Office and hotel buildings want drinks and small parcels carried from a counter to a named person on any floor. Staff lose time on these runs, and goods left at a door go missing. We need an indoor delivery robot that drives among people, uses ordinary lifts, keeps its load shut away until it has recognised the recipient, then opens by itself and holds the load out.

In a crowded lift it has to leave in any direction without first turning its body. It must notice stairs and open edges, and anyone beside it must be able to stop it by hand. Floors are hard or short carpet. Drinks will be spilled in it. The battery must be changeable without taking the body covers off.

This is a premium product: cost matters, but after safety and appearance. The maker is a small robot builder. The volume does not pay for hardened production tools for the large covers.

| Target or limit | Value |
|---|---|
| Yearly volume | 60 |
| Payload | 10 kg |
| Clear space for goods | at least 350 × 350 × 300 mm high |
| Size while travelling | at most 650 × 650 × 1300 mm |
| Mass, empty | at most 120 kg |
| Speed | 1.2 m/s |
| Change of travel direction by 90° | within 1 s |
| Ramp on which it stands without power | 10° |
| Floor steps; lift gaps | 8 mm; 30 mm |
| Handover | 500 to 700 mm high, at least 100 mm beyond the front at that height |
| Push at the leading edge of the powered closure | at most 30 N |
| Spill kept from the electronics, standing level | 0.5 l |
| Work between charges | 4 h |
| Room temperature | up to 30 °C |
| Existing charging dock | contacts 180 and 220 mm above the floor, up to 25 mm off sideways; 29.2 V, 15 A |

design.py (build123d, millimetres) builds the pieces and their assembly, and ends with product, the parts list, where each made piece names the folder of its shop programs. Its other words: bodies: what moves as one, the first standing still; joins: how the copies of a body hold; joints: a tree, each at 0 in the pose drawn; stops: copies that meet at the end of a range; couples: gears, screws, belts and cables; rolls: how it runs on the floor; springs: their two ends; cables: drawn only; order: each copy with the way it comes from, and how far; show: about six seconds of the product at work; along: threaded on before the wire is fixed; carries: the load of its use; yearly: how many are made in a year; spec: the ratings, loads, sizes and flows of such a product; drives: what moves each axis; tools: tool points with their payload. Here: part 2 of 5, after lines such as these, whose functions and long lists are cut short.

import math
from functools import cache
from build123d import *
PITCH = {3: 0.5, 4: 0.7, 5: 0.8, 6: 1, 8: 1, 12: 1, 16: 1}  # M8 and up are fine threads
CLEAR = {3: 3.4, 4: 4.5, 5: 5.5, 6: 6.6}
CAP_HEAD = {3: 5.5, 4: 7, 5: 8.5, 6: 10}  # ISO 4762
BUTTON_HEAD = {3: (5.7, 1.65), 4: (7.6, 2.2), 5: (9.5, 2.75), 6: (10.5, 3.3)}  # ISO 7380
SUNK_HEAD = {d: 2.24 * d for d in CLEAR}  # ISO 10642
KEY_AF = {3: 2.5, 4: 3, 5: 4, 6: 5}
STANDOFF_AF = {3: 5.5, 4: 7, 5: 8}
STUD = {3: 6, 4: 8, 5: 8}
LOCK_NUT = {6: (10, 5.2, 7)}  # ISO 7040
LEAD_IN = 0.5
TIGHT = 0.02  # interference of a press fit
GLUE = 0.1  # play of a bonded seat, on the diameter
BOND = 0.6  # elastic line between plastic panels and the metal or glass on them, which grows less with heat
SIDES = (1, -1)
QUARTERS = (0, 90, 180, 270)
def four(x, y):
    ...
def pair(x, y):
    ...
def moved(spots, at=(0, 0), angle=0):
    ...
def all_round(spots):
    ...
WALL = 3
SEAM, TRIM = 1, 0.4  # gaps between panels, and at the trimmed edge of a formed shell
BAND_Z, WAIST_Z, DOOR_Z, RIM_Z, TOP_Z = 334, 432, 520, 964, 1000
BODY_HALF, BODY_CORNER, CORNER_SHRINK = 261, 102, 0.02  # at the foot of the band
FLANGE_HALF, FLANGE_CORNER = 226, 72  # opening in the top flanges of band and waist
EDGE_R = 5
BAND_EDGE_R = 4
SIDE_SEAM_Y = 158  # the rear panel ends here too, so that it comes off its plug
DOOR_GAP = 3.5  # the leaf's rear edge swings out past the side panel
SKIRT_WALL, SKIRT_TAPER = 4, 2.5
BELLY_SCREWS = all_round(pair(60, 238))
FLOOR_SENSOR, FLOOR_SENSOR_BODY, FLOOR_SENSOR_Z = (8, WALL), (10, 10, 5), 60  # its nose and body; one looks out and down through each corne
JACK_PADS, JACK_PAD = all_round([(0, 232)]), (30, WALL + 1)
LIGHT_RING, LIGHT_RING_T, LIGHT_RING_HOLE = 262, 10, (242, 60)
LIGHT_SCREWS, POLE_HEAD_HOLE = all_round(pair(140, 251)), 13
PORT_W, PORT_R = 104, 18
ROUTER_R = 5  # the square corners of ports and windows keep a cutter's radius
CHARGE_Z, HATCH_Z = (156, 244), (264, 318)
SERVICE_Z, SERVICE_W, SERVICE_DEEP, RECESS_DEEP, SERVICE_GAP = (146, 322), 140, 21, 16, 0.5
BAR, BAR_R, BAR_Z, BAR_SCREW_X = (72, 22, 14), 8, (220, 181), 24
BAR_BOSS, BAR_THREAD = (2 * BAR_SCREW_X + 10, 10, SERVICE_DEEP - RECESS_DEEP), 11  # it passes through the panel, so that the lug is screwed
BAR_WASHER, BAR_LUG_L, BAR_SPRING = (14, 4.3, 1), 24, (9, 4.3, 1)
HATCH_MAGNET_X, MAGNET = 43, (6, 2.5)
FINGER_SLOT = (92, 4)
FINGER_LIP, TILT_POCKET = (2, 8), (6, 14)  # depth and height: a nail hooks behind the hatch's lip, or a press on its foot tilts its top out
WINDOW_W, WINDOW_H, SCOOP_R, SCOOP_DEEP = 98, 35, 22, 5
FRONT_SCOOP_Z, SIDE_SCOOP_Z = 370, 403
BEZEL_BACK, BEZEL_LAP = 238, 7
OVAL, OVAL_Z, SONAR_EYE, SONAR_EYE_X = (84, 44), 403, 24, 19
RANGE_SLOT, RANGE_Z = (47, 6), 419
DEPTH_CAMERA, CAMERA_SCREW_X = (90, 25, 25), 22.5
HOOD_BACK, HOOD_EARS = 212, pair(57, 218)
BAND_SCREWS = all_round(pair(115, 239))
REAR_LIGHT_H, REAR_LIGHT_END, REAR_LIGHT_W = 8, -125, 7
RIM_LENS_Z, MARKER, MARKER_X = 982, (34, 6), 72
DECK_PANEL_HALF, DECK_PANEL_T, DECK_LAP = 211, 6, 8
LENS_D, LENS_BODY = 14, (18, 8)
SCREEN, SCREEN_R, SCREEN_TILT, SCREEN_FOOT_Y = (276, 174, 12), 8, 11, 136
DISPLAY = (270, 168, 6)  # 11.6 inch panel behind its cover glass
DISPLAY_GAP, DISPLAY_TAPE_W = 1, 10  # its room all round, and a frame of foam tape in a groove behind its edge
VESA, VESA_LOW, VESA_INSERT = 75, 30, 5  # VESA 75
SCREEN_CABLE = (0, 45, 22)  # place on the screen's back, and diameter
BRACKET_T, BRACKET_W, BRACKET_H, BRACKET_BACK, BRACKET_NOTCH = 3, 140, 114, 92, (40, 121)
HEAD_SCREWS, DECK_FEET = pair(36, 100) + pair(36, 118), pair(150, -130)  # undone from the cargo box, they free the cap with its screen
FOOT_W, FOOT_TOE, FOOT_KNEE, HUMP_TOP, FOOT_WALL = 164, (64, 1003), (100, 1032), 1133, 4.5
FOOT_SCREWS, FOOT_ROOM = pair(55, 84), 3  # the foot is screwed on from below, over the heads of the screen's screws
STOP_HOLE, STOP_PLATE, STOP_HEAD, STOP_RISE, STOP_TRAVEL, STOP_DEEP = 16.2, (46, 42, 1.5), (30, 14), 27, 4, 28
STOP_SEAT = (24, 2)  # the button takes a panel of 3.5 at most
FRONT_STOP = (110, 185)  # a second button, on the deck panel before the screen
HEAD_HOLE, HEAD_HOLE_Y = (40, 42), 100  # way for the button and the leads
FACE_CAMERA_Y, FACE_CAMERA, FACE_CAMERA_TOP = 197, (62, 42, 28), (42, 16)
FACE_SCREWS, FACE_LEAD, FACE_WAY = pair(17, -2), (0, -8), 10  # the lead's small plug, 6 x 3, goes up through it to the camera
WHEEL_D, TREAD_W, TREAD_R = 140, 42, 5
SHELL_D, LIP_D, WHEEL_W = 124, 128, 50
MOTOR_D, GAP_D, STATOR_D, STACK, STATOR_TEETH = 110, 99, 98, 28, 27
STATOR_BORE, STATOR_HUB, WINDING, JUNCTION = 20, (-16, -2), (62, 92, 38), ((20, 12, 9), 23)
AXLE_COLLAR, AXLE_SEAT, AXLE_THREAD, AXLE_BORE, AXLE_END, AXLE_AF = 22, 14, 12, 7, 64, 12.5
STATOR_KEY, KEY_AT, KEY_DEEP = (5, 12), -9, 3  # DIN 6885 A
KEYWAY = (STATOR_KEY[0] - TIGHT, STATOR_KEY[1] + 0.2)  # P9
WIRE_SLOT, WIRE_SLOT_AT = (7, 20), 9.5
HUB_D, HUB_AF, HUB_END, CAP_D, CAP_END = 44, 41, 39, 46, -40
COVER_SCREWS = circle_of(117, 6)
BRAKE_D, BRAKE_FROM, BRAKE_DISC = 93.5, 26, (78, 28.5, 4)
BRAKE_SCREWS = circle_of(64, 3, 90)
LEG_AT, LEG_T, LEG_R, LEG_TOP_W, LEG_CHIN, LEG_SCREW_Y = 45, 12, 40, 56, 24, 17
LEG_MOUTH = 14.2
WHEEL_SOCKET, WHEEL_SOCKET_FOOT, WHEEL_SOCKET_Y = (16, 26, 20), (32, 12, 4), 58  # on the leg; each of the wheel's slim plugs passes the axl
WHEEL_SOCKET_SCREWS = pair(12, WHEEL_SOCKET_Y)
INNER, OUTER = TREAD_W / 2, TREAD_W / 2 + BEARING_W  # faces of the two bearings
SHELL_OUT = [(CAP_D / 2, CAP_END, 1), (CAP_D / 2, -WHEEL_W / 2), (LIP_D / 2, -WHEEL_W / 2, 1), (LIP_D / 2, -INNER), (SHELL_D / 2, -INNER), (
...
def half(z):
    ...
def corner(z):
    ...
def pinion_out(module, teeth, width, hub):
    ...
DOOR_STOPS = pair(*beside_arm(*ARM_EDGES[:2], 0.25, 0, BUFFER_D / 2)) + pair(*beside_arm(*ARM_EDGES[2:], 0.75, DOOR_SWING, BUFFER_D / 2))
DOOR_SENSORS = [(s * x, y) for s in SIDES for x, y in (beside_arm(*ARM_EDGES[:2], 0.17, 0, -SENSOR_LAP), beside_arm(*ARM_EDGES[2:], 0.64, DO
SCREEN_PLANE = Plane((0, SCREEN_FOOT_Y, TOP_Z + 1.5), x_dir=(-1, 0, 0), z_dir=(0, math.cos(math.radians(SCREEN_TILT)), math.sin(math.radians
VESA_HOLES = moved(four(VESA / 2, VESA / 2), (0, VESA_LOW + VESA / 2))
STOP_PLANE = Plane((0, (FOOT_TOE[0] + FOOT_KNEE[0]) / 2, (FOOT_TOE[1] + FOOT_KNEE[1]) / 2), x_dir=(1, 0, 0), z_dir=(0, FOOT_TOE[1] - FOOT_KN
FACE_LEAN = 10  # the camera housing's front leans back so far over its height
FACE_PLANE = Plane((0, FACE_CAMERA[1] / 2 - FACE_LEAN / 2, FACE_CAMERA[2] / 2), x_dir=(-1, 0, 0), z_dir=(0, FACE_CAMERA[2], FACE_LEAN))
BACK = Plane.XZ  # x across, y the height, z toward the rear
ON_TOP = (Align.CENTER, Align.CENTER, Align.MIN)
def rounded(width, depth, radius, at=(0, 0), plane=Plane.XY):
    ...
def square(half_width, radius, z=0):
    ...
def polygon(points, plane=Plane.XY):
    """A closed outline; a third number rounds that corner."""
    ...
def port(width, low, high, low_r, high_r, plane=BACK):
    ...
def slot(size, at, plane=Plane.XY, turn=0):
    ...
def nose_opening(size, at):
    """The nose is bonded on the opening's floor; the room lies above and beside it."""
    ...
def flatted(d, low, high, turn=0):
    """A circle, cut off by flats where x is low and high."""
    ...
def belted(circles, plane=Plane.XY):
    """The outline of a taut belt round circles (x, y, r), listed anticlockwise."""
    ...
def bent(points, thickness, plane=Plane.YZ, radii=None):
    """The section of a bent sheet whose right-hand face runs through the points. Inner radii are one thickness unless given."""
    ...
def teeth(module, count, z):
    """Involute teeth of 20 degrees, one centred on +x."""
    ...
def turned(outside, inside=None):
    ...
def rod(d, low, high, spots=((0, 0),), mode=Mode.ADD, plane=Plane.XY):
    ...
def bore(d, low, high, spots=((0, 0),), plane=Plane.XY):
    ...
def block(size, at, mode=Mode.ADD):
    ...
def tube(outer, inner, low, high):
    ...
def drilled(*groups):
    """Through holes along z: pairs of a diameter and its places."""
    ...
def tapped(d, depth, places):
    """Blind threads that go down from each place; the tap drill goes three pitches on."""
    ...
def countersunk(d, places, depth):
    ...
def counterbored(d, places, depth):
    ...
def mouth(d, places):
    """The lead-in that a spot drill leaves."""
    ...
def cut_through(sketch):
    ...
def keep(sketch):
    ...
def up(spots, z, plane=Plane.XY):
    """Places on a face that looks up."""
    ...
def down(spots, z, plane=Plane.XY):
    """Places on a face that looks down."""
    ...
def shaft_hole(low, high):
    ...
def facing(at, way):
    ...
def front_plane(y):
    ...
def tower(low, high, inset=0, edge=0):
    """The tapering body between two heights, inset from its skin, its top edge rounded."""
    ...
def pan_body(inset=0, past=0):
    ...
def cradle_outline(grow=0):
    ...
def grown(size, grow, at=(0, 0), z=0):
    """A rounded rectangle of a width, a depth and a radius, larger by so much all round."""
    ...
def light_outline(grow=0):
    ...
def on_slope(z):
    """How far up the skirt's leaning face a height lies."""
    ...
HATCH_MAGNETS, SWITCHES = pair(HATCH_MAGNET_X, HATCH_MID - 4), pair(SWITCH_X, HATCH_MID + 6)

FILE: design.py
def make_hatch():
    low, high = on_slope(HATCH_Z[0]) + SEAM / 2, on_slope(HATCH_Z[1]) - SEAM
    with BuildPart() as hatch:
        extrude(port(PORT_W - SEAM, low, high, ROUTER_R, PORT_R, Plane.XY), SKIRT_WALL + SERVICE_GAP)
        block((FINGER_SLOT[0], 2 * FINGER_SLOT[1], SKIRT_WALL + SERVICE_GAP), (0, low - FINGER_SLOT[1] / 4, 0), Mode.SUBTRACT)
        block((FINGER_SLOT[0], FINGER_SLOT[1] + FINGER_LIP[1], FINGER_LIP[0]), (0, low + (FINGER_SLOT[1] + FINGER_LIP[1]) / 2, 0), Mode.SUBTRACT)
        bore(MAGNET[0] + 0.2, 0, MAGNET[1], HATCH_MAGNETS)
    return hatch.part


def make_charging_bar():
    with BuildPart() as bar:
        block(BAR, (0, 0, 0))
        fillet(bar.edges().filter_by(Axis.X).group_by(Axis.Z)[-1], BAR_R)
        extrude(slot(BAR_BOSS[:2], (0, 0)), -BAR_BOSS[2])
        tapped(4, BAR_THREAD, down(pair(BAR_SCREW_X, 0), -BAR_BOSS[2]))
    return bar.part


def make_light_ring():
    with BuildPart() as ring:
        extrude(light_outline(), LIGHT_RING_T)
        cut_through(square(*LIGHT_RING_HOLE))
        drilled((CLEAR[5], LIGHT_SCREWS), (POLE_HEAD_HOLE, POLES))  # wide holes let the acrylic grow
    return ring.part


def scoop(low, grow=0, plane=BACK, high=WAIST_Z + 12):
    """The U that a bezel fills in the band."""
    return port(WINDOW_W + 2 * grow, low - grow, high, SCOOP_R + grow, 0, plane)


SCOOPS = list(zip(QUARTERS, (FRONT_SCOOP_Z, SIDE_SCOOP_Z) * 2))


def make_band():
    with BuildPart() as band:
        add(tower(BAND_Z + TRIM, WAIST_Z, 0, BAND_EDGE_R))
        add(tower(BAND_Z - 5, SHELF_TOP, WALL, BAND_EDGE_R - WALL), mode=Mode.SUBTRACT)
        cut_through(square(FLANGE_HALF, FLANGE_CORNER))
        for yaw, low in SCOOPS:
            extrude(scoop(low, plane=BACK.rotated((0, 0, yaw))), BODY_HALF + 5, mode=Mode.SUBTRACT)
        drilled((CLEAR[4], BAND_SCREWS))
    return band.part


def bezel(low):
    """A scoop in the band, with a lap that is bonded behind the wall."""
    with BuildPart() as lap:
        extrude(scoop(low, BEZEL_LAP, front_plane(BEZEL_BACK), SHELF_TOP - 2), -30)
        add(tower(BAND_Z, DOOR_Z, WALL), mode=Mode.INTERSECT)
    extrude(scoop(low, -0.2, front_plane(BEZEL_BACK), WAIST_Z), -30)
    add(tower(BAND_Z, DOOR_Z), mode=Mode.INTERSECT)
    add(lap.part)
    loft([scoop(low, -k, front_plane(y)) for k, y in ((-2, half(low) + 3), (6, half(WAIST_Z) - SCOOP_DEEP))], mode=Mode.SUBTRACT)


def make_front_bezel():
    with BuildPart() as part:
        bezel(FRONT_SCOOP_Z)
        cut_through(nose_opening(OVAL, (0, OVAL_Z)))
    return part.part


def make_side_bezel():
    with BuildPart() as part:
        bezel(SIDE_SCOOP_Z)
        cut_through(nose_opening(RANGE_SLOT, (0, RANGE_Z)))
    return part.part


def window(plane=BACK, grow=0, low=WAIST_Z - 12):
    return port(WINDOW_W + 2 * grow, low, WAIST_Z + WINDOW_H + grow, 0, ROUTER_R, plane)


def make_waist():
    with BuildPart() as waist:
        add(tower(WAIST_Z + TRIM, DOOR_Z, 0, BAND_EDGE_R))
        add(tower(WAIST_Z - 5, SILL_TOP, WALL, BAND_EDGE_R - WALL), mode=Mode.SUBTRACT)
        cut_through(square(FLANGE_HALF, FLANGE_CORNER))
        for yaw in QUARTERS:
            extrude(window(BACK.rotated((0, 0, yaw))), BODY_HALF + 5, mode=Mode.SUBTRACT)
        drilled((CLEAR[4], WAIST_SCREWS))
    return waist.part


CAMERA_Z, CAMERA_Y = WAIST_Z + WINDOW_H / 2, HOOD_BACK + 4


def make_camera_hood():
    with BuildPart() as hood:
        extrude(window(front_plane(HOOD_BACK), -0.3, WAIST_Z + 0.2), -50)
        add(tower(BAND_Z, DOOR_Z), mode=Mode.INTERSECT)
        block((2 * HOOD_EARS[0][0] + 12, FLANGE_HALF - 1 - HOOD_BACK, 5), (0, (FLANGE_HALF - 1 + HOOD_BACK) / 2, SHELF_TOP))
        extrude(rounded(DEPTH_CAMERA[0] + 2, DEPTH_CAMERA[1] + 3, 3, (0, CAMERA_Z), front_plane(CAMERA_Y)), -50, mode=Mode.SUBTRACT)
        bore(CLEAR[3], -CAMERA_Y, -HOOD_BACK, pair(CAMERA_SCREW_X, CAMERA_Z), BACK)
        bore(14, -CAMERA_Y, -HOOD_BACK, [(0, CAMERA_Z)], BACK)  # for the plug
        drilled((CLEAR[4], HOOD_EARS))
    return hood.part


def panel(x, y, low=DOOR_Z + TRIM, high=RIM_Z - TRIM):
    """A share of the black body's wall."""
    add(tower(DOOR_Z - 10, RIM_Z + 10))
    add(tower(DOOR_Z - 15, RIM_Z + 15, WALL), mode=Mode.SUBTRACT)
    block((x[1] - x[0], y[1] - y[0], high - low), (sum(x) / 2, sum(y) / 2, low), Mode.INTERSECT)


def make_rear_panel():
    with BuildPart() as part:
        panel((-BODY_HALF, BODY_HALF), (-BODY_HALF, -SIDE_SEAM_Y))
    return part.part


def make_side_panel():
    with BuildPart() as part:
        panel((0, BODY_HALF), (SEAM - SIDE_SEAM_Y, SIDE_SEAM_Y - SEAM))
    return part.part


def make_right_leaf():
    with BuildPart() as part:
        panel((SEAM, BODY_HALF), (SIDE_SEAM_Y - SEAM + DOOR_GAP, BODY_HALF), DOOR_Z + SEAM, RIM_Z - SEAM)
    return part.part


def make_left_leaf():
    with BuildPart() as part:
        add(mirror(make_right_leaf(), Plane.YZ, mode=Mode.PRIVATE))
    return part.part


def make_panel_rib():
    """Taped in a panel: its foot drops over a screw head, its top is screwed to the frame."""
    top = FRAME_TOP + RIB_T
    with BuildPart() as rib:
        extrude(bent([(RIB_FEET[0], DOOR_Z), (half(DOOR_Z) - WALL - BOND, DOOR_Z), (half(top) - WALL - BOND, top), (RIB_FEET[1], top)], RIB_T), RIB_W / 2, both=True)
        bore(CAP_HEAD[4] + 0.5, DOOR_Z, DOOR_Z + RIB_T, [(0, RIB_PIN)])
        bore(CLEAR[4], FRAME_TOP, top, [(0, RIB_SCREW)])
    return rib.part


def make_tape():
    """It lies on the inside of a panel or a leaf."""
    low, high = TAPE_Z
    with BuildPart() as tape:
        extrude(polygon([(half(z) - WALL - inset, z) for z, inset in ((low, BOND), (low, 0), (high, 0), (high, BOND))], Plane.YZ), TAPE_W / 2, both=True)
    return tape.part


RIM_SLOTS = pair(MARKER_X, RIM_LENS_Z)


def make_top_rim():
    with BuildPart() as rim:
        add(tower(RIM_Z, TOP_Z - TRIM / 2, 0, EDGE_R))
        add(tower(RIM_Z - 5, TOP_Z - WALL, WALL, EDGE_R - WALL), mode=Mode.SUBTRACT)
        cut_through(deck_outline())
        block((2 * BODY_HALF, BODY_HALF, REAR_LIGHT_H), (0, REAR_LIGHT_END - BODY_HALF / 2, RIM_Z), Mode.SUBTRACT)
        bore(LENS_D + GLUE, -BODY_HALF, 0, [(0, RIM_LENS_Z)], BACK)
        for at in RIM_SLOTS:
            extrude(nose_opening(MARKER, at), -BODY_HALF, mode=Mode.SUBTRACT)
    return rim.part


def deck_outline(grow=0, z=0):
    return square(DECK_PANEL_HALF + grow, corner(TOP_Z) - half(TOP_Z) + DECK_PANEL_HALF + grow, z)


def make_deck_panel():
    with BuildPart() as deck:
        extrude(deck_outline(DECK_LAP), DECK_PANEL_T - WALL)
        extrude(deck_outline(-0.3), DECK_PANEL_T)
        cut_through(rounded(*HEAD_HOLE, 6, (0, HEAD_HOLE_Y)))
        drilled((CLEAR[4], HEAD_SCREWS + FOOT_SCREWS), (CLEAR[3], moved(FACE_SCREWS, (0, FACE_CAMERA_Y))), (FACE_WAY, moved([FACE_LEAD], (0, FACE_CAMERA_Y))), (STOP_HOLE, [FRONT_STOP]))
        bore(STOP_SEAT[0], 0, DECK_PANEL_T - STOP_SEAT[1], [FRONT_STOP])
    return deck.part


def make_rear_light():
    with BuildPart() as light:
        extrude(square(half(RIM_Z), corner(RIM_Z)), REAR_LIGHT_H)
        cut_through(square(half(RIM_Z) - REAR_LIGHT_W, corner(RIM_Z) - REAR_LIGHT_W))
        block((2 * BODY_HALF, 2 * BODY_HALF, REAR_LIGHT_H), (0, REAR_LIGHT_END - 0.5 + BODY_HALF, 0), Mode.SUBTRACT)
    return light.part


# ---- Head
def display_pocket(grow=DISPLAY_GAP, z=0):
    return rounded(DISPLAY[0] + 2 * grow, DISPLAY[1] + 2 * grow, SCREEN_R - 3 + grow, (0, SCREEN[1] / 2), Plane.XY.offset(z))


def display_rim(grow=DISPLAY_GAP, z=0):
    with BuildSketch(Plane.XY.offset(z)) as rim:
        add(display_pocket(grow))
        with Locations((0, SCREEN[1] / 2)):
            Rectangle(*[size - 2 * (DISPLAY_TAPE_W + grow) for size in DISPLAY[:2]], mode=Mode.SUBTRACT)
    return rim.sketch


def make_screen_shell():
    floor = SCREEN[2] - DISPLAY[2]
    with BuildPart() as shell:
        extrude(rounded(*SCREEN[:2], SCREEN_R, (0, SCREEN[1] / 2)), SCREEN[2])
        fillet(shell.edges().group_by(Axis.Z)[0], 3)
        extrude(display_pocket(z=floor), DISPLAY[2], mode=Mode.SUBTRACT)
        extrude(display_rim(z=floor), BOND, dir=DOWN, mode=Mode.SUBTRACT)
        drilled((SCREEN_CABLE[2], [SCREEN_CABLE[:2]]), (VESA_INSERT, VESA_HOLES))  # for the leads' plugs and the heat-set inserts
    return shell.part


def screen_back(z, behind=0):
    """The y of the screen's back at a height."""
    return SCREEN_FOOT_Y - (z - SCREEN_PLANE.origin.Z) * math.tan(math.radians(SCREEN_TILT)) - behind / math.cos(math.radians(SCREEN_TILT))


def make_screen_bracket():
    top = TOP_Z + BRACKET_H
    with BuildPart() as bracket:
        extrude(bent([(BRACKET_BACK, TOP_Z), (screen_back(TOP_Z), TOP_Z), (screen_back(top), top)], BRACKET_T), BRACKET_W / 2, both=True)
        extrude(rounded(BRACKET_NOTCH[0], 80, 4, (0, BRACKET_NOTCH[1] - 40), Plane.XY.offset(TOP_Z)), BRACKET_T, mode=Mode.SUBTRACT)
        bore(CLEAR[4], TOP_Z, TOP_Z + BRACKET_T, HEAD_SCREWS)
        bore(CLEAR[4], -BRACKET_T, 0, VESA_HOLES, SCREEN_PLANE)
        bore(SCREEN_CABLE[2], -BRACKET_T, 0, [SCREEN_CABLE[:2]], SCREEN_PLANE)
    return bracket.part


def make_screen_foot():
    (toe_y, toe_z), (knee_y, knee_z), w = FOOT_TOE, FOOT_KNEE, FOOT_WALL
    crest, seat = HUMP_TOP + 8, TOP_Z + BRACKET_H + 2.9
    slope = (knee_z - toe_z) / (knee_y - toe_y)
    sink = w * math.hypot(1, slope)  # the slope's wall, measured upright
    with BuildPart() as foot:
        extrude(polygon([(toe_y, TOP_Z), (screen_back(TOP_Z, 0.2), TOP_Z), (screen_back(crest, 0.2), crest), (knee_y, HUMP_TOP, 4), (knee_y, knee_z, 4), (toe_y, toe_z, 1)], Plane.YZ), FOOT_W / 2, both=True)
        extrude(polygon([(BRACKET_BACK - 1, TOP_Z - 1), (SCREEN_FOOT_Y + 5, TOP_Z - 1), (SCREEN_FOOT_Y + 5, seat), (screen_back(seat, BRACKET_T + FOOT_ROOM), seat), (screen_back(TOP_Z + 20, BRACKET_T + FOOT_ROOM), TOP_Z + 20), (BRACKET_BACK - 1, TOP_Z + 15)], Plane.YZ), BRACKET_W / 2 + 1, both=True, mode=Mode.SUBTRACT)  # room for the bracket
        extrude(polygon([(knee_y - (knee_z - sink - TOP_Z + 1) / slope, TOP_Z - 1), (SCREEN_FOOT_Y, TOP_Z - 1), (SCREEN_FOOT_Y, TOP_Z + 62), (knee_y + WALL, TOP_Z + 62), (knee_y + WALL, knee_z), (knee_y, knee_z - sink)], Plane.YZ), HEAD_HOLE[0] / 2, both=True, mode=Mode.SUBTRACT)  # room for the button and the leads
        bore(STOP_HOLE, -w - 1, 1, plane=STOP_PLANE)
        bore(STOP_SEAT[0], -w - 1, -STOP_SEAT[1], plane=STOP_PLANE)
        bore(5, TOP_Z, TOP_Z + 10, FOOT_SCREWS)  # heat-set inserts
    return foot.part


def make_stop_plate():
    width, height, t = STOP_PLATE
    with BuildPart() as plate:
        extrude(port(width, -height / 2, height / 2 - 2, 2, width / 2 - 3, Plane.XY), t)
        drilled((STOP_HOLE, [(0, 0)]))
    return plate.part


def make_camera_housing():
    (width, depth, height), (top_w, top_d) = FACE_CAMERA, FACE_CAMERA_TOP
    with BuildPart() as housing:
        loft([rounded(width, depth, 5), rounded(top_w, top_d, 5, (0, depth / 2 - FACE_LEAN - top_d / 2), Plane.XY.offset(height))])
        fillet(housing.edges().group_by(Axis.Z)[-1], 2.5)
        bore(LENS_D + 0.2, -16, 1, plane=FACE_PLANE)
        bore(FACE_WAY, 0, 13, [FACE_LEAD])
        bore(FACE_WAY - 2, -26, 0, plane=FACE_PLANE)
        bore(4, 0, 8, FACE_SCREWS)  # heat-set inserts
    return housing.part


# ---- Wheel
def make_wheel_shell():
    with BuildPart() as shell:
        turned(SHELL_OUT, SHELL_IN)
        bore(MAGNET[0] + GLUE, SHELL_IN[0][1] - MAGNET[1], SHELL_IN[0][1])
        tapped(3, 8, up(COVER_SCREWS, INNER))
    return shell.part

def make_wheel_cover():
    with BuildPart() as cover:
        turned(COVER_OUT, COVER_IN)
        for s in SIDES:  # flats for the brake disc
            block((10, HUB_D, HUB_END), (s * (HUB_AF / 2 + 5), 0, BRAKE_FROM), Mode.SUBTRACT)
        countersunk(3, up(COVER_SCREWS, WHEEL_W / 2), 5)
    return cover.part


def make_tread():
    with BuildPart() as tread:
        revolve(polygon([(SHELL_D / 2, -INNER), (WHEEL_D / 2, -INNER, TREAD_R), (WHEEL_D / 2, INNER, TREAD_R), (SHELL_D / 2, INNER)], Plane.XZ), Axis.Z)
    return tread.part


def along_axle(size, at, y):
    return slot(size[::-1], (0, at), front_plane(y), 90)


AXLE_FLAT, FLATS_FROM = (AXLE_AF - 0.06) / 2, LEG_AT + 0.4


def make_axle():
    with BuildPart() as axle:
        turned(AXLE_OUT, [(AXLE_BORE / 2, -OUTER, LEAD_IN), (AXLE_BORE / 2, AXLE_END, LEAD_IN)])
        extrude(along_axle(KEYWAY, KEY_AT, STATOR_BORE / 2 - KEY_DEEP), -10, mode=Mode.SUBTRACT)
        extrude(along_axle(WIRE_SLOT, WIRE_SLOT_AT, 1), -15, mode=Mode.SUBTRACT)
        for s in SIDES:  # the flats hand the motor's torque to the leg
            block((AXLE_SEAT, 4, THREAD_FROM - FLATS_FROM), (0, s * (AXLE_FLAT + 2), FLATS_FROM), Mode.SUBTRACT)
    return axle.part


LEG_TOP = DISC_Z + REBATE - WHEEL_D / 2


def leg_outline():
    return polygon([(-LEG_R, -LEG_CHIN, 12), (LEG_R, -LEG_CHIN, 12), (LEG_R, 10, 30), (LEG_TOP_W / 2, LEG_TOP), (-LEG_TOP_W / 2, LEG_TOP), (-LEG_R, 10, 30)])


def axle_section():
    return flatted(AXLE_SEAT, -AXLE_AF / 2, AXLE_AF / 2, 90)


def make_fork_leg():
    with BuildPart() as leg:
        extrude(leg_outline(), LEG_T)
        drilled((CLEAR[4], BRAKE_SCREWS), (3, WHEEL_SOCKET_SCREWS))
        cut_through(axle_section())
        mouth(LEG_MOUTH, down([(0, 0)], 0))
        tapped(6, 14, [facing((x, LEG_TOP, LEG_T / 2), (0, 1, 0)) for x, _ in pair(LEG_SCREW_Y, 0)])
    return leg.part


# ---- Steering and suspension
def lead_groove():
    return slot((DISC_D / 2 + 2 * LEAD_GROOVE[0], LEAD_GROOVE[0]), (DISC_D / 4 + LEAD_GROOVE[0] / 2, 0), Plane.XY.offset(DISC_Z))


def make_rotary_disc():
    with BuildPart() as disc:
        turned(DISC_OUT, DISC_IN)
        block((DISC_D, DISC_D, REBATE), (LEG_AT + DISC_D / 2, 0, DISC_Z), Mode.SUBTRACT)
        extrude(lead_groove(), LEAD_GROOVE[1], mode=Mode.SUBTRACT)
        counterbored(5, down(DISC_SCREWS, DISC_Z), 30)
        counterbored(6, up(LEG_SCREWS, DISC_TOP), 30)
        tapped(3, 7, down(GUARD_SCREWS, DISC_Z))
    return disc.part


def make_lead_guard():
    length, width, t = LEAD_GUARD
    with BuildPart() as guard:
        extrude(rounded(length, width, 3, ((length - DISC_BORE) / 2 - 8, 0)), t)
        drilled((CLEAR[3], GUARD_SCREWS))
    return guard.part


def make_steering_gear():
    with BuildPart() as gear:
        turned(GEAR_OUT, GEAR_IN)
        keep(teeth(GEAR_MODULE, GEAR_TEETH, 0))
        counterbored(5, up(GEAR_SCREWS, GEAR_TOP), 30)
    return gear.part


def pinion(module, count, width, hub, thread, set_z):
    turned(pinion_out(module, count, width, hub))
    keep(teeth(module, count, 0))
    shaft_hole(0, width + hub[1])
    bore(thread, 0, hub[0], [(0, set_z)], Plane.YZ)


PINION_SET_Z, TRAY_SET_Z = PINION_W + 2.5, TRAY_PINION_W + 3.5


def make_steering_pinion():
    with BuildPart() as part:
        pinion(GEAR_MODULE, PINION_TEETH, PINION_W, PINION_HUB, 4, PINION_SET_Z)
        bore(SHAFT_D + 0.2, PINION_W + PINION_HUB[1] - PINION_RELIEF, PINION_W + PINION_HUB[1])  # over the shaft's round part
    return part.part


def housing_outline(z=0):
    return belted([(0, -POLE_Y, EAR_R), (MOTOR_X, 0, NOSE_R), (0, POLE_Y, EAR_R), (0, 0, HOUSING_R)], Plane.XY.offset(z))


def make_module_housing():
    with BuildPart() as housing:
        extrude(housing_outline(HOUSING_Z), LID_Z - HOUSING_Z)
        extrude(lid_outline(HOUSING_Z), LID_Z - HOUSING_Z)
        bore(RING_OD, HOUSING_Z, RING_TOP)
        drilled((CHAMBER_D, [(0, 0)]), (SLEEVE_D, POLE_SPOTS))
        mouths = housing.edges().filter_by(GeomType.CIRCLE)
        chamfer([e for e in mouths if (round(2 * e.radius, 2), round(e.arc_center.Z)) in ((RING_OD, HOUSING_Z), (SLEEVE_D, LID_Z))], LEAD_IN)
        bore(PINION_ROOM, RING_TOP + 2, LID_Z, [(MOTOR_X, 0)])
        tapped(5, 12, down(OUTER_SCREWS, RING_TOP))
        tapped(4, 10, up(LID_SCREWS, LID_Z))
        for d, at in zip((DOWEL[0], DIAMOND_SHANK), DOWELS):
            bore(d - TIGHT, LID_Z - DOWEL_DEEP, LID_Z, [at])
            bore(d - 0.2, LID_Z - DOWEL_DEEP - 2, LID_Z, [at])
    return housing.part


def lid_outline(z=0):
    return belted([(0, 0, HOUSING_R), (MOTOR_X, 0, NOSE_R)], Plane.XY.offset(z))


STEER_SCREWS = moved(STEER_MOTOR["screws"], (MOTOR_X, 0))
LID_TAPS = [(3, SLIP_SCREWS + READER_SCREWS + DRIVE_POSTS), (5, [(DAMPER_X, 0)])]


def make_module_lid():
    with BuildPart() as lid:
        extrude(lid_outline(), LID_T)
        drilled((STEER_MOTOR["boss"] + 0.03, [(MOTOR_X, 0)]), (GEAR_BORE + 2, [(0, 0)]), (CLEAR[4], LID_SCREWS), (DOWEL[0] + 0.03, DOWELS), (LID_GROMMET[1], [READER_LEAD]), *LID_TAPS)
        countersunk(4, down(STEER_SCREWS, 0), LID_T)
    return lid.part


def make_guide_sleeve():
    with BuildPart() as sleeve:
        turned(SLEEVE_OUT, SLEEVE_IN)
    return sleeve.part


def make_guide_pole():
    with BuildPart() as pole:
        turned(POLE_OUT)
        tapped(6, POLE_THREAD, up([(0, 0)], POLE_ENDS[1]) + down([(0, 0)], POLE_ENDS[0]))
    return pole.part


def make_spring():
    with BuildPart() as spring:
        tube(SPRING_OD, SPRING_OD - 2 * SPRING_WIRE, 0, SPRING_FITTED)
    return spring.part


def make_spring_seat():
    with BuildPart() as seat:
        turned(SEAT_OUT, SEAT_IN)
    return seat.part


def make_droop_spacer():
    with BuildPart() as spacer:
        turned(SPACER_OUT, SPACER_IN)
    return spacer.part


# ---- Chassis, each plate with its tapped holes by thread
BASE_TAPS = [(5, CRADLE_SCREWS + BELLY_SCREWS + LUG_SCREWS), (6, JACK_PADS)]
DECK_TAPS = [(3, moved(POWER_HOLES, POWER_BOARD_AT)), (4, LIGHT_SCREWS + FAN_SCREWS + unit_screws(*DECK_UNITS)), (5, SHELF_POSTS)]
SHELF_TAPS = [(3, moved(DOOR_HOLES, DOOR_BOARD_AT)), (4, BAND_SCREWS + all_round(HOOD_EARS) + unit_screws(*SHELF_UNITS, "Lidar") + DOCK_SCREWS + ANTENNAS)]
SILL_TAPS = [(4, WAIST_SCREWS + DOOR_STOPS + DOCK_SCREWS), (5, FLOOR_SPACERS)]
FLOOR_TAPS = [(3, RAIL_SCREWS), (4, BUFFERS), (8, TRAY_SENSORS)]
FRAME_TAPS = [(4, RIB_SCREWS), (8, DOOR_SENSORS), (LOCK_NOSE, pair(*LOCK_AT))]
DAMPERS, TRAY_MOTOR_SCREWS = on_modules([(DAMPER_X, 0)]), moved(TRAY_MOTOR["screws"][1:], TRAY_MOTOR_AT)  # none under the rack


def make_base_plate():
    with BuildPart() as plate:
        with BuildSketch() as outline:
            Rectangle(2 * BASE_HALF, 2 * BASE_HALF)
            with Locations(*MODULES):
                Circle(WHEEL_HOLE / 2, mode=Mode.SUBTRACT)
            with Locations(*four(BASE_HALF, BASE_HALF)):
                Rectangle(2 * BASE_HALF - TRACK, 2 * BASE_HALF - TRACK, mode=Mode.SUBTRACT)
            Rectangle(BATTERY[0] + 6, BATTERY[1] + 6, mode=Mode.SUBTRACT)
            fillet(outline.vertices(), 5)
        extrude(amount=BASE_T)
        for at in VENTS:
            cut_through(rounded(*VENT, at))
        drilled((SPEAKER_HOLE, [SPEAKER_AT]), (POLE_SPIGOT, POLES), *BASE_TAPS)
        countersunk(6, down(POLES, 0), BASE_T)
        countersunk(5, down(BULKHEAD_SCREWS, 0), BASE_T)
        countersunk(4, down(DUCT_SCREWS, 0), BASE_T)
    return plate.part


def make_module_deck():
    with BuildPart() as deck:
        extrude(square(DECK_HALF, DECK_CORNER), DECK_T)
        cut_through(rounded(DECK_NOTCH[0], 80, 8, (0, -DECK_NOTCH[1] - 40)))
        cut_through(rounded(*DECK_WAY))
        cut_through(rounded(FUSES[0] + 4, FUSES[1] + 4, 3, moved([(0, FUSES_Y)], UNITS["Fuse block"][1][0])[0]))
        drilled((MOTOR_HOLE, on_modules([(MOTOR_X, 0)])), (LEAD_HOLE, DECK_LEADS), (FAN_HOLE, FAN_AT), (POLE_SPIGOT, POLES), (CLEAR[6], DAMPERS), (CLEAR[5], BULKHEAD_SCREWS + LOWER_POST_SCREWS), *DECK_TAPS)
    return deck.part


def make_bulkhead():
    with BuildPart() as wall:
        extrude(bent([(BULKHEAD_FLANGE, BULKHEAD_H), (0, BULKHEAD_H), (0, 0), (BULKHEAD_FLANGE, 0)], STEEL_T), BULKHEAD_W / 2, both=True)
        cut_through(rounded(*BULKHEAD_WINDOW, 20, (0, BULKHEAD_H / 2), BACK))
        drilled((5, BULKHEAD_HOLES))
        bore(3, -STEEL_T, 0, BULKHEAD_TAPS, BACK)
    return wall.part


def make_battery_cradle():
    with BuildPart() as cradle:
        extrude(cradle_outline(), STEEL_T)
        chamfer(cradle.edges().filter_by(Plane.XY), CRADLE_BREAK)
        drilled((CLEAR[5], CRADLE_SCREWS), (CLEAR[6], BATTERY_SCREWS))
    return cradle.part


def profile_outline():
    """A slot in each narrow face and two in each wide one."""
    def notch(at, angle):
        return moved([(-SLOT_W / 2, 0), (-SLOT_W / 2, SLOT_LIP), (-SLOT_INNER / 2, SLOT_LIP), (-SLOT_INNER / 2, SLOT_LIP + 1.5), (-SLOT_W / 2, SLOT_DEEP), (SLOT_W / 2, SLOT_DEEP), (SLOT_INNER / 2, SLOT_LIP + 1.5), (SLOT_INNER / 2, SLOT_LIP), (SLOT_W / 2, SLOT_LIP), (SLOT_W / 2, 0)], at, angle)
    x, y = PROFILE[0] / 2, PROFILE[1] / 2
    side = [(-x + 1, -y), *notch((0, -y), 0), (x - 1, -y), (x, -y + 1), *notch((x, POST_CORES[1][1]), 90), *notch((x, POST_CORES[0][1]), 90), (x, y - 1)]
    return side + moved(side, angle=180)


def post(length):
    extrude(polygon(profile_outline()), length)
    tapped(5, POST_THREAD, up(POST_CORES, length) + down(POST_CORES, 0))


LOWER_POST_L, UPPER_POST_L = SILL_Z - DECK_TOP, FRAME_Z - SILL_TOP
POST_CROSS_HOLES = [(0, z - SILL_TOP) for z in (*LINER_SCREW_Z, CEILING_SCREW_Z)]


def make_lower_post():
    with BuildPart() as part:
        post(LOWER_POST_L)
    return part.part


def make_upper_post():
    with BuildPart() as part:
        post(UPPER_POST_L)
        bore(4, -PROFILE[0], PROFILE[0], POST_CROSS_HOLES, Plane.YZ)
    return part.part


def make_shelf():
    with BuildPart() as shelf:
        extrude(square(SHELF_HALF, SHELF_CORNER), SHELF_T)
        for yaw in QUARTERS:
            cut_through(rounded(SHELF_NOTCH[0], 60, 5, (0, SHELF_NOTCH[1] + 30), Plane.XY.rotated((0, 0, yaw))))
        for at in LOWER_POSTS:
            cut_through(rounded(PROFILE[0] + 3, PROFILE[1] + 3, 2, at))
        for at in SHELF_WAYS:
            cut_through(rounded(*SHELF_WAY, at))
        for at in SHELF_VENTS:
            cut_through(rounded(*SHELF_VENT, at))
        cut_through(grown(NOZZLE, DUCT_PLAY, NOZZLE_AT))
        drilled((TRAY_MOTOR_HOLE + 14, [TRAY_MOTOR_AT]), (CLEAR[5], SHELF_POSTS), (CLEAR[4], NOZZLE_SCREWS), *SHELF_TAPS)
    return shelf.part


# ---- Cooling
def fan_way(at, grow, z):
    """A fan's bore, larger by so much all round, in eight arcs that answer the sides and corners of a rounded rectangle."""
    plane = Plane((*at, z))
    return Face(Wire([Edge.make_circle(FAN_HOLE / 2 + grow, plane, 45 * k - 22.5, 45 * k + 22.5) for k in range(8)]))


def duct_body(inset, mode=Mode.ADD):
    (low, high), grow = DUCT_Z, -DUCT_PLAY - inset
    foot, neck = grown(VENT, grow, VENT_AT, BASE_TOP + DUCT_BOSS), fan_way(FAN_AT[0], grow, high - DUCT_NECK)
    extrude(foot, BASE_TOP + DUCT_BOSS - low, dir=DOWN, mode=mode)
    loft([foot, neck], ruled=True, mode=mode)
    extrude(neck, DUCT_NECK, dir=UP, mode=mode)


def make_air_duct():
    """From a vent in the belly to the fan over it."""
    with BuildPart() as louvres:
        with Locations((*VENT_AT, DUCT_Z[0] + LOUVRE_W / 3)):
            with GridLocations(LOUVRE_PITCH, 0, LOUVRES, 1):
                Box(DUCT_WALL, VENT[1], LOUVRE_W, rotation=(0, -LOUVRE_LEAN, 0))
        extrude(grown(VENT, -DUCT_PLAY - DUCT_WALL / 2, VENT_AT, DUCT_Z[0]), LOUVRE_W, mode=Mode.INTERSECT)
    with BuildPart() as duct:
        duct_body(0)
        ends = duct.edges().group_by(Axis.Z)
        chamfer(ends[0] + ends[-1], LEAD_IN)
        for x, y in DUCT_EARS:
            extrude(belted([(x, y, DUCT_BOSS / 2), (x, VENT_AT[1], DUCT_BOSS / 2)], Plane.XY.offset(BASE_TOP)), DUCT_BOSS, dir=UP)
        duct_body(DUCT_WALL, Mode.SUBTRACT)
        add(louvres.part)
        bore(5, BASE_TOP, BASE_TOP + 10, DUCT_EARS)  # heat-set inserts
    return duct.part


NOZZLE_FACE, NOZZLE_KNEE = NOZZLE_AT[0] + NOZZLE[0] / 2, SHELF_Z - DUCT_BOSS


def under_roof(inset, low, back, front):
    """What lies under the nozzle's roof, which rises at 45 degrees to its mouth, seen from the side."""
    roof = lambda x: NOZZLE_Z[1] - NOZZLE_FACE + x - inset * math.sqrt(2)
    return [(back, low), (front, low), (front, roof(front)), (back, roof(back))]


def nozzle_body(inset):
    (low, high), grow = NOZZLE_Z, DUCT_WALL - inset
    with BuildPart() as body:
        neck, riser = fan_way(FAN_AT[1], grow, low + NOZZLE_NECK), grown(NOZZLE, -inset, NOZZLE_AT, NOZZLE_KNEE)
        extrude(riser, high - NOZZLE_KNEE)
        keep(polygon(under_roof(inset, low, NOZZLE_FACE - NOZZLE[0] - 1, NOZZLE_FACE + 1), BACK))
        loft([neck, riser], ruled=True)
        extrude(neck, NOZZLE_NECK, dir=DOWN)
    return body.part


def make_air_nozzle():
    """From the left fan up through the shelf; its roof turns the jet level, and its vanes aim it at the computer."""
    ear_x, reach = NOZZLE_SCREWS[0][0], NOZZLE_SCREWS[0][1] + DUCT_BOSS / 2
    with BuildPart() as vanes:
        with Locations((NOZZLE_FACE - VANE_DEEP / 2, NOZZLE_AT[1], NOZZLE_LIP - DUCT_BOSS)):
            with GridLocations(0, VANE_PITCH, 1, VANES):
                Box(2 * VANE_DEEP, DUCT_WALL, NOZZLE_Z[1] - NOZZLE_KNEE, rotation=(0, 0, VANE_YAW), align=ON_TOP)
        keep(polygon(under_roof(DUCT_WALL / 2, NOZZLE_LIP - DUCT_WALL * math.sqrt(2), NOZZLE_FACE - VANE_DEEP, NOZZLE_FACE)[1:], BACK))
    with BuildPart() as nozzle:
        add(nozzle_body(0))
        side = [(reach, SHELF_Z), (reach, NOZZLE_KNEE), (reach / 2, NOZZLE_KNEE - reach / 2)]
        extrude(polygon(side + [(-y, z) for y, z in side[::-1]], Plane.YZ.offset(ear_x)), DUCT_BOSS / 2, both=True)
        add(nozzle_body(DUCT_WALL), mode=Mode.SUBTRACT)
        cut_through(polygon(under_roof(DUCT_WALL, NOZZLE_LIP, NOZZLE_FACE - NOZZLE[2] - 1, NOZZLE_FACE + 1), BACK))
        add(vanes.part)
        bore(5, SHELF_Z - 10, SHELF_Z, NOZZLE_SCREWS)  # heat-set inserts
    return nozzle.part


# ---- Cargo box
def make_sill():
    with BuildPart() as sill:
        extrude(square(SILL_HALF, SILL_CORNER), SILL_T)
        cut_through(rounded(*SILL_WAY, SILL_WAY_AT))
        for at in DOCKS:
            cut_through(rounded(DOCK[0] + 1, DOCK[1] + 1, 4, at))
        drilled((CLEAR[5], LOWER_POST_SCREWS + UPPER_POST_SCREWS), (PIVOT_HOLE, pair(*PIVOT)), (SILL_GROMMET[1], TRAY_SENSORS[:1]), *SILL_TAPS)
    return sill.part


def floor_outline(inset, radius):
    return rounded(2 * (FLOOR_HALF - inset), FLOOR_HALF + FLOOR_FRONT - 2 * inset, radius, (0, (FLOOR_FRONT - FLOOR_HALF) / 2))


def make_floor_kerb():
    """Bonded on the floor; it lies against the liner, and the rack passes over it."""
    inset, (width, height) = FLOOR_HALF - LINER_HALF, KERB
    with BuildPart() as kerb:
        extrude(floor_outline(inset, LINER_R), height)
        cut_through(floor_outline(inset + width, LINER_R - width))
    return kerb.part


def make_cargo_floor():
    with BuildPart() as floor:
        extrude(floor_outline(0, FLOOR_CORNER), FLOOR_T)
        drilled((TRAY_MOTOR["boss"] + MESH_PLAY, [TRAY_MOTOR_AT]), (3 + MESH_PLAY, TRAY_MOTOR_SCREWS), (CLEAR[5], FLOOR_SPACERS), (DRIVER_HOLE, LOWER_POST_SCREWS), *FLOOR_TAPS)
    return floor.part


LINER_HOLES = [(y, z) for y, _ in pair(UPPER_POSTS[0][1], 0) for z in LINER_SCREW_Z]
CEILING_HOLES = pair(UPPER_POSTS[0][1], CEILING_SCREW_Z)

def make_liner():
    side = [(JAMB[0], LINER_FRONT + LINER_T), (LINER_HALF, LINER_FRONT + LINER_T), (LINER_HALF, -LINER_HALF)]
    with BuildPart() as liner:
        extrude(bent(side + [(-x, y) for x, y in side[::-1]], LINER_T, Plane.XY.offset(FLOOR_TOP), (LINER_T, LINER_R, LINER_R, LINER_T)), CEILING_Z - FLOOR_TOP, dir=(0, 0, 1))
        keep(polygon([(-JAMB[0], FLOOR_TOP), (JAMB[0], FLOOR_TOP), (JAMB[1], CEILING_Z), (-JAMB[1], CEILING_Z)], BACK))
        bore(CLEAR[4], -BODY_HALF, BODY_HALF, LINER_HOLES, Plane.YZ)
    return liner.part


def make_ceiling():
    out, (length, top) = LINER_HALF + LINER_T, CEILING_FLANGE
    with BuildPart() as ceiling:
        extrude(bent([(-LINER_HALF, CEILING_Z), (CEILING_FRONT, CEILING_Z), (CEILING_FRONT, CEILING_LIP)], LINER_T), LINER_HALF - 8, both=True)
        extrude(polygon([(-out, -out, LINER_R), (out, -out, LINER_R), (out, LINER_FRONT), (-out, LINER_FRONT)], Plane.XY.offset(CEILING_Z)), LINER_T)
        block((4 * out, 2 * out, 5), (0, -2 * out, CEILING_Z), Mode.SUBTRACT)
        for x, _ in pair(out, 0):  # reliefs beside the flanges
            block((12, length + 4, 5), (x, 0, CEILING_Z), Mode.SUBTRACT)
        extrude(bent([(-out, top), (-out, CEILING_Z), (out, CEILING_Z), (out, top)], LINER_T, BACK), length / 2, both=True)
        bore(CLEAR[4], -BODY_HALF, BODY_HALF, CEILING_HOLES, Plane.YZ)
        drilled((LENS_D + 0.3, [CARGO_CAMERA]), (DRIVER_HOLE, HEAD_SCREWS + DECK_FEET))
    return ceiling.part


def make_top_frame():
    edge = FRAME_FRONT - 3 * FRAME_T
    with BuildPart() as frame:
        extrude(rounded(2 * FRAME_HALF, FRAME_HALF + edge, FRAME_CORNER, (0, (edge - FRAME_HALF) / 2), Plane.XY.offset(FRAME_Z)), FRAME_T)
        extrude(bent([(0, FRAME_Z), (FRAME_FRONT, FRAME_Z), (FRAME_FRONT, FASCIA_TOP)], FRAME_T, radii=[1.5 * FRAME_T]), FASCIA_W / 2, both=True)
        cut_through(rounded(*FRAME_WINDOW, 20, (0, FRAME_WINDOW_Y)))
        for at in RISERS:
            cut_through(rounded(RISER[0], 2 * RISER[1], 8, (at[0], -FRAME_HALF)))
        drilled((CLEAR[5], UPPER_POST_SCREWS), (CLEAR[4], WORM_SCREWS + HEAD_SCREWS + DECK_FEET), (14, pair(*PIVOT)), *FRAME_TAPS)
    return frame.part


def make_tray_plate():
    with BuildPart() as plate:
        extrude(square(TRAY_PLATE[0] / 2, TRAY_PLATE[1]), TRAY_T)
        for at in TRAY_WINDOWS:
            cut_through(rounded(*TRAY_WINDOW, 15, at))
        countersunk(3, up(CARRIAGE_SCREWS + RACK_SCREWS, TRAY_T), TRAY_T)
        for at in LOWER_POSTS:
            cut_through(slot(PLUG_SLOT, at, turn=90))
        drilled((4, PAN_SCREWS), (KEY_HOLE, TRAY_MOTOR_SCREWS))
    return plate.part


def make_tray_pan():
    with BuildPart() as pan:
        add(pan_body())
        add(pan_body(WALL, 3), mode=Mode.SUBTRACT)
        drilled((CLEAR[4], PAN_SCREWS))
    return pan.part


RACK_PITCH = math.pi * RACK_MODULE
RACK_GAPS = [TRAY_MOTOR_AT[1] - RACK_Y + k * RACK_PITCH for k in range(-66, 8)]


def make_rack():
    """Its pitch line is the y axis, its teeth point to -x."""
    width = lambda x: RACK_PITCH / 4 + BACKLASH / 2 - x * math.tan(math.radians(20))
    with BuildPart() as rack:
        block(RACK, (RACK[0] / 2 - RACK_MODULE, 0, 0))
        with BuildSketch():
            with Locations(*[(0, y) for y in RACK_GAPS]):
                Polygon(*[(x, s * width(x)) for x, s in ((-1.1 * RACK_MODULE, -1), (1.25 * RACK_MODULE, -1), (1.25 * RACK_MODULE, 1), (-1.1 * RACK_MODULE, 1))], align=None)
        extrude(amount=RACK[2], mode=Mode.SUBTRACT)
        drilled((3, [(RACK_PILOT - RACK_MODULE, y) for y in RACK_HOLES]))
    return rack.part


def make_tray_pinion():
    with BuildPart() as part:
        pinion(RACK_MODULE, TRAY_TEETH, TRAY_PINION_W, TRAY_PINION_HUB, 3, TRAY_SET_Z)
    return part.part


def door_arm(top, rib_r):
    """A right door's arm and its rib, which follows the leaf at the height of the arm's top. The left door has it turned over."""
    behind_leaf = lambda gap: square(half(top) - WALL - gap, corner(top) - WALL - gap)
    with BuildSketch() as edge:
        Rectangle(ARM_NIB, 4 * BODY_HALF, rotation=-45)
        add(behind_leaf(GLUE / 2), mode=Mode.INTERSECT)
        add(behind_leaf(BOND))
    with BuildSketch() as outline:
        with Locations((UPRIGHT_X[1] - 1, RIB_END_Y)):
            Rectangle(BODY_HALF, BODY_HALF, align=Align.MIN)
        with Locations(PIVOT):
            Circle(rib_r, mode=Mode.SUBTRACT)
        add(polygon([(UPRIGHT_X[0], BODY_HALF), *[(*at, ARM_R - 1) for at in ARM_EDGES], (UPRIGHT_X[1], BODY_HALF)]))
        add(edge.sketch, mode=Mode.INTERSECT)
        fillet(outline.vertices().sort_by_distance((UPRIGHT_X[1], PIVOT[1] + math.sqrt(rib_r ** 2 - (PIVOT[0] - UPRIGHT_X[1]) ** 2), 0))[0], 2)
    return outline.sketch


def make_lower_door_arm():
    outline = door_arm(LOWER_ARM_Z + STEEL_T, LOWER_RIB_R)
    with BuildPart() as arm:
        extrude(outline, STEEL_T, dir=UP)
        drilled((DOOR_BUSH[1], [PIVOT]), (GLIDE_STEM, [GLIDE_AT]))
    return arm.part


def make_upper_door_arm():
    outline = door_arm(HUB_Z, UPPER_RIB_R)
    with BuildPart() as arm:
        extrude(outline, STEEL_T, dir=UP)
        drilled((CLUTCH_BORE, [PIVOT]), (GLIDE_STEM, [KEEPER_AT]), (LOCK_HOLE, [LOCK_AT]))
    return arm.part


DOOR_POST_L = (UPPER_ARM_Z - LOWER_ARM_Z - STEEL_T) * math.hypot(1, LEAN)


def make_door_post():
    """Welded between the arms; it leans with the leaf, so both ends are cut on a slant."""
    width, depth, wall = DOOR_POST
    with BuildPart() as post:
        extrude(polygon([(s * depth / 2, z - s * depth / 2 * LEAN) for s, z in ((-1, 0), (1, 0), (1, DOOR_POST_L), (-1, DOOR_POST_L))], Plane.YZ), width / 2, both=True)
        keep(rounded(width, depth, 2 * wall))
        cut_through(rounded(width - 2 * wall, depth - 2 * wall, wall))
    return post.part


def make_door_hub():
    with BuildPart() as hub:
        turned(HUB_OUT)
        shaft_hole(HUB_OUT[0][1], HUB_OUT[-1][1])
        bore(4, 0, HUB_BOSS, [(0, HUB_SET_Z)], Plane.YZ)
    return hub.part


def make_door_pivot():
    with BuildPart() as pin:
        turned(PIVOT_OUT)
    return pin.part


# ---- Circuit boards
def board(size, holes):
    extrude(rounded(*size, BOARD_CORNER), BOARD_T)
    drilled((3.2, holes))


def make_drive_board():
    with BuildPart() as part:
        board(DRIVE_BOARD, DRIVE_POSTS)
    return part.part


def make_power_board():
    with BuildPart() as part:
        board(POWER_BOARD, POWER_HOLES)
        drilled((SOCKET_PEG_D, SOCKET_PEGS))
    return part.part


def make_door_board():
    with BuildPart() as part:
        board(DOOR_BOARD, DOOR_HOLES)
    return part.part


# ---- Bought parts
def hexagon(af, low, high, mode=Mode.ADD):
    with BuildSketch(Plane.XY.offset(low)) as sketch:
        RegularPolygon(af / 2, 6, major_radius=False)
    extrude(sketch.sketch, high - low, mode=mode)


@cache
def make_screw(standard, d, length):
    tip, socket = [(d / 2, -length, 0.6 * PITCH[d])], KEY_AF[d]
    with BuildPart() as screw:
        if standard == "ISO4762":
            top = d
            turned([*tip, (d / 2, 0), (CAP_HEAD[d] / 2, 0), (CAP_HEAD[d] / 2, top, d / 10)])
        elif standard == "ISO7380":
            (head, top), socket = BUTTON_HEAD[d], socket * 0.8
            turned([*tip, (d / 2, 0), (head / 2, 0), (head / 2, 0.15 * top), (0.42 * head, 0.6 * top), (0.28 * head, top)])
        elif standard == "ISO10642":
            top, socket = 0, socket * 0.8
            turned([*tip, (d / 2, (d - SUNK_HEAD[d]) / 2), (SUNK_HEAD[d] / 2, 0)])
        else:
            top, socket = 0, d / 2
            turned([*tip, (d / 2, 0)])
        hexagon(socket, top - d / 2.5, top, Mode.SUBTRACT)
    return screw.part


@cache
def make_nut(d, af, height):
    with BuildPart() as nut:
        hexagon(af, 0, height)
        bore(d, 0, height)
    return nut.part


@cache
def make_lock_nut(d):
    af, metal, height = LOCK_NUT[d]
    with BuildPart() as nut:
        hexagon(af, 0, metal)
        rod(af - 0.6, metal, height)
        bore(d, 0, height)
    return nut.part


@cache
def make_standoff(d, length, male=True):
    with BuildPart() as standoff:
        hexagon(STANDOFF_AF[d], 0, length)
        if male:
            rod(d, -STUD[d], 0)
        else:
            bore(d, 0, STUD[d] + 1)
        bore(d, length - STUD[d] - 1, length)
    return standoff.part


@cache
def make_ring(outer, inner, height):
    """Rings, spacers, magnets, pins and barrel sensors."""
    with BuildPart() as ring:
        rod(outer, 0, height)
        if inner:
            bore(inner, 0, height)
    return ring.part


def make_diamond_pin():
    """Pressed in with its lands along x, square to the line to the round dowel, so that it only clocks the lid."""
    (d, length), (x, y) = DOWEL, DIAMOND
    with BuildPart() as pin:
        turned([(DIAMOND_SHANK / 2, 0, 0.4), (DIAMOND_SHANK / 2, DOWEL_DEEP), (DIAMOND_D / 2, DOWEL_DEEP), (DIAMOND_D / 2, length, 0.4)])
        with BuildSketch(Plane.XY.offset(DOWEL_DEEP)):
            Circle(d)
            Polygon((x, 0), (0, y), (-x, 0), (0, -y), mode=Mode.SUBTRACT)
        extrude(amount=length, mode=Mode.SUBTRACT)
    return pin.part


def make_insert(d, length):
    with BuildPart() as insert:
        tube(d + 1, d, -length, 0)
    return insert.part


@cache
def make_bush(size, play=BUSH_PLAY):
    """A flanged plain bush; the flange's back lies on z = 0."""
    inner, outer, length, flange = size
    with BuildPart() as bush:
        turned([(outer / 2, 1 - length, LEAD_IN), (outer / 2, 0), (flange / 2, 0), (flange / 2, 1)], [((inner + play) / 2, 1 - length), ((inner + play) / 2, 1)])
    return bush.part


def make_floor_plug():
    """Pushed into a hole of the cargo floor, whose top lies on z = 0."""
    (head, t), r = FLOOR_PLUG, DRIVER_HOLE / 2
    with BuildPart() as plug:
        turned([(r - 1, -FLOOR_T - 2), (r + 0.6, -FLOOR_T), (r, -FLOOR_T), (r, 0), (head / 2, 0), (head / 2, t, 0.8)])
    return plug.part


def make_bar_lug():
    """A ring lug with a wide palm; its barrel lies toward +x."""
    d, hole, t = BAR_WASHER
    with BuildPart() as lug:
        extrude(belted([(0, 0, d / 2), (BAR_LUG_L / 2, 0, 3)]), t)
        rod(6, BAR_LUG_L / 2 - 2, BAR_LUG_L, [(0, 3.2)], plane=Plane.YZ)
        bore(hole, 0, t)
    return lug.part


def make_wheel_socket():
    with BuildPart() as socket:
        for size in (WHEEL_SOCKET, WHEEL_SOCKET_FOOT):
            block(size, (0, WHEEL_SOCKET_Y, 0))
        drilled((CLEAR[3], WHEEL_SOCKET_SCREWS))
    return socket.part


def make_dock_socket():
    """The half of a docking connector that stands on the shelf; its insert floats."""
    width, length, deep = DOCK_TONGUE
    with BuildPart() as socket:
        extrude(rounded(*DOCK, 4), DOCK_H)
        extrude(rounded(24, DOCK[1] + 2 * EAR, 3), EAR_T)
        extrude(rounded(width + 0.4, length + 0.4, 3, plane=Plane.XY.offset(DOCK_H)), -deep - 1, mode=Mode.SUBTRACT)
        drilled((CLEAR[4], DOCK_EARS))
    return socket.part


def make_dock_plug():
    """The other half hangs through the sill, whose top lies on z = 0, and closes its opening."""
    (width, length, deep), face = DOCK_TONGUE, SHELF_TOP + DOCK_H + 0.5 - SILL_TOP
    with BuildPart() as plug:
        extrude(rounded(width, length, 3, plane=Plane.XY.offset(face - deep)), deep)
        chamfer(plug.edges().group_by(Axis.Z)[0], 2)
        extrude(rounded(*DOCK, 4, plane=Plane.XY.offset(face)), DOCK_HOOD - face)
        extrude(rounded(DOCK[0] + 8, DOCK[1] + 2 * EAR, 3), EAR_T)
        drilled((CLEAR[4], DOCK_EARS))
    return plug.part


LOCK_TIP, PLUNGER_Z = UPPER_ARM_Z - 2, FRAME_TOP + 4


def make_lock_body():
    with BuildPart() as body:
        turned([(LOCK_NOSE / 2, HUB_Z + 2, 0.7), (LOCK_NOSE / 2, FRAME_TOP), (LOCK_BODY[0] / 2, FRAME_TOP), (LOCK_BODY[0] / 2, FRAME_TOP + LOCK_BODY[1], 1)])
        bore(LOCK_BOLT + 0.1, HUB_Z, PLUNGER_Z)
        bore(10.2, PLUNGER_Z, PLUNGER_Z + 20 + LOCK_STROKE)
    return body.part


def make_lock_bolt():
    """Drawn down, as the coil holds it; its spring lifts it."""
    with BuildPart() as bolt:
        turned([(LOCK_BOLT / 2, LOCK_TIP, 1), (LOCK_BOLT / 2, PLUNGER_Z), (5, PLUNGER_Z), (5, PLUNGER_Z + 20)])
    return bolt.part


def make_floor_sensor():
    """Its nose ends flush on z = 0."""
    (d, nose), depth = FLOOR_SENSOR, FLOOR_SENSOR_BODY[2]
    with BuildPart() as sensor:
        rod(d, -nose - 0.2, -0.1)
        block(FLOOR_SENSOR_BODY, (0, 0, -nose - 0.2 - depth))
    return sensor.part


def make_grommet():
    """Pushed into a hole of the deck, whose top lies on z = 0, until its barb springs out below."""
    (wall, reach, lip), r = GROMMET, LEAD_HOLE / 2
    with BuildPart() as grommet:
        turned([(r - 1, -DECK_T - lip), (r + GROMMET_BARB, -DECK_T), (r, -DECK_T), (r, 0), (r + reach, 0), (r + reach, lip, 0.8)], [(r - wall, -DECK_T - lip, 0.5), (r - wall, lip, 0.5)])
    return grommet.part


def make_edge_guard(opening, plate):
    """A rubber channel laid round an opening; the plate's top lies on z = 0."""
    wall, reach, lip = EDGE_GUARD
    outline = lambda grow, z: rounded(opening[0] + 2 * grow, opening[1] + 2 * grow, opening[2] + grow, plane=Plane.XY.offset(z))
    with BuildPart() as guard:
        for grow, z, height in ((reach, -plate - lip, lip), (0, -plate, plate), (reach, 0, lip)):
            extrude(outline(grow, z), height)
        cut_through(outline(-wall, 0))
    return guard.part


def make_cable_clip():
    """Its adhesive foot lies on y = 0."""
    width, depth, height = CLIP
    with BuildPart() as clip:
        extrude(rounded(width, depth, 1, (0, -depth / 2)), height)
        cut_through(rounded(width - 5, 4, 1, (0, RISERS[0][1] + LINER_HALF + LINER_T)))
        cut_through(rounded(width - 5, 4, 1, (0, -3.5)))
    return clip.part


def make_v_ring():
    """Stretched over the bearing, its back against the housing."""
    r, (height, width), face = RING_OD / 2, V_RING, DISC_TOP - V_RING_LIP
    foot = HOUSING_Z - width
    with BuildPart() as seal:
        revolve(polygon([(r - V_RING_GRIP, HOUSING_Z), (r - V_RING_GRIP, foot - 1), (r, foot - 1), (r + height, face), (r + height, face + 1), (r + 2, foot), (r + height, foot + 1), (r + height - 1, HOUSING_Z)], Plane.XZ), Axis.Z)
    return seal.part


def make_slewing_ring(outer):
    """One ring of the crossed roller bearing; the rollers are the inner ring's ridge."""
    p, h, c = RING_PITCH / 2, 4.2, RING_W / 2
    with BuildPart() as ring:
        if outer:
            turned([(RING_OD / 2, 0, 0.75), (RING_OD / 2, RING_W, 0.75)], [(p + 0.25, 0), (p + 0.25, c - h), (p + 0.25 + h, c), (p + 0.25, c + h), (p + 0.25, RING_W)])
            counterbored(5, down(OUTER_SCREWS, 0), RING_W)
        else:
            turned([(p - 0.25, 0), (p - 0.25, c - h), (p, c - h), (p + h, c), (p, c + h), (p - 0.25, c + h), (p - 0.25, RING_W)], [(RING_BORE / 2, 0, 0.75), (RING_BORE / 2, RING_W, 0.75)])
            drilled((5, DISC_SCREWS + GEAR_SCREWS))
    return ring.part


def make_stator():
    with BuildPart() as stator:
        tube(STATOR_D, WINDING[0] - 4, -STACK / 2, STACK / 2)
        with PolarLocations(STATOR_D / 2, STATOR_TEETH):
            Box(5, 2.5, STACK, mode=Mode.SUBTRACT)
        with PolarLocations((WINDING[0] + WINDING[1]) / 4, STATOR_TEETH, 180 / STATOR_TEETH):
            Box((WINDING[1] - WINDING[0]) / 2, 6.5, WINDING[2])  # coils
        tube(WINDING[0] - 4, STATOR_BORE + 0.03, *STATOR_HUB)
        block((STATOR_KEY[0], STATOR_BORE / 2 + 2.3, STACK), (0, STATOR_BORE / 4 + 1.15, STATOR_HUB[0]), Mode.SUBTRACT)
        block(JUNCTION[0], (0, JUNCTION[1], STATOR_HUB[1]))  # junction of phases and Hall sensors
    return stator.part


def make_stator_key():
    with BuildPart() as key:
        extrude(along_axle(STATOR_KEY, KEY_AT, STATOR_BORE / 2 - KEY_DEEP), -STATOR_KEY[0])
    return key.part


def make_wheel_encoder():
    with BuildPart() as encoder:
        rod(14, -3, 0)
        rod(AXLE_BORE - GLUE, 0, 6)
    return encoder.part


def make_brake_body():
    disc_d, disc_z, disc_t = BRAKE_DISC
    with BuildPart() as brake:
        tube(BRAKE_D, HUB_D + 2, BRAKE_FROM, LEG_AT)
        bore(disc_d + 2, disc_z - 0.1, disc_z + disc_t + 0.1)
        bore(4, LEG_AT - 10, LEG_AT, BRAKE_SCREWS)
    return brake.part
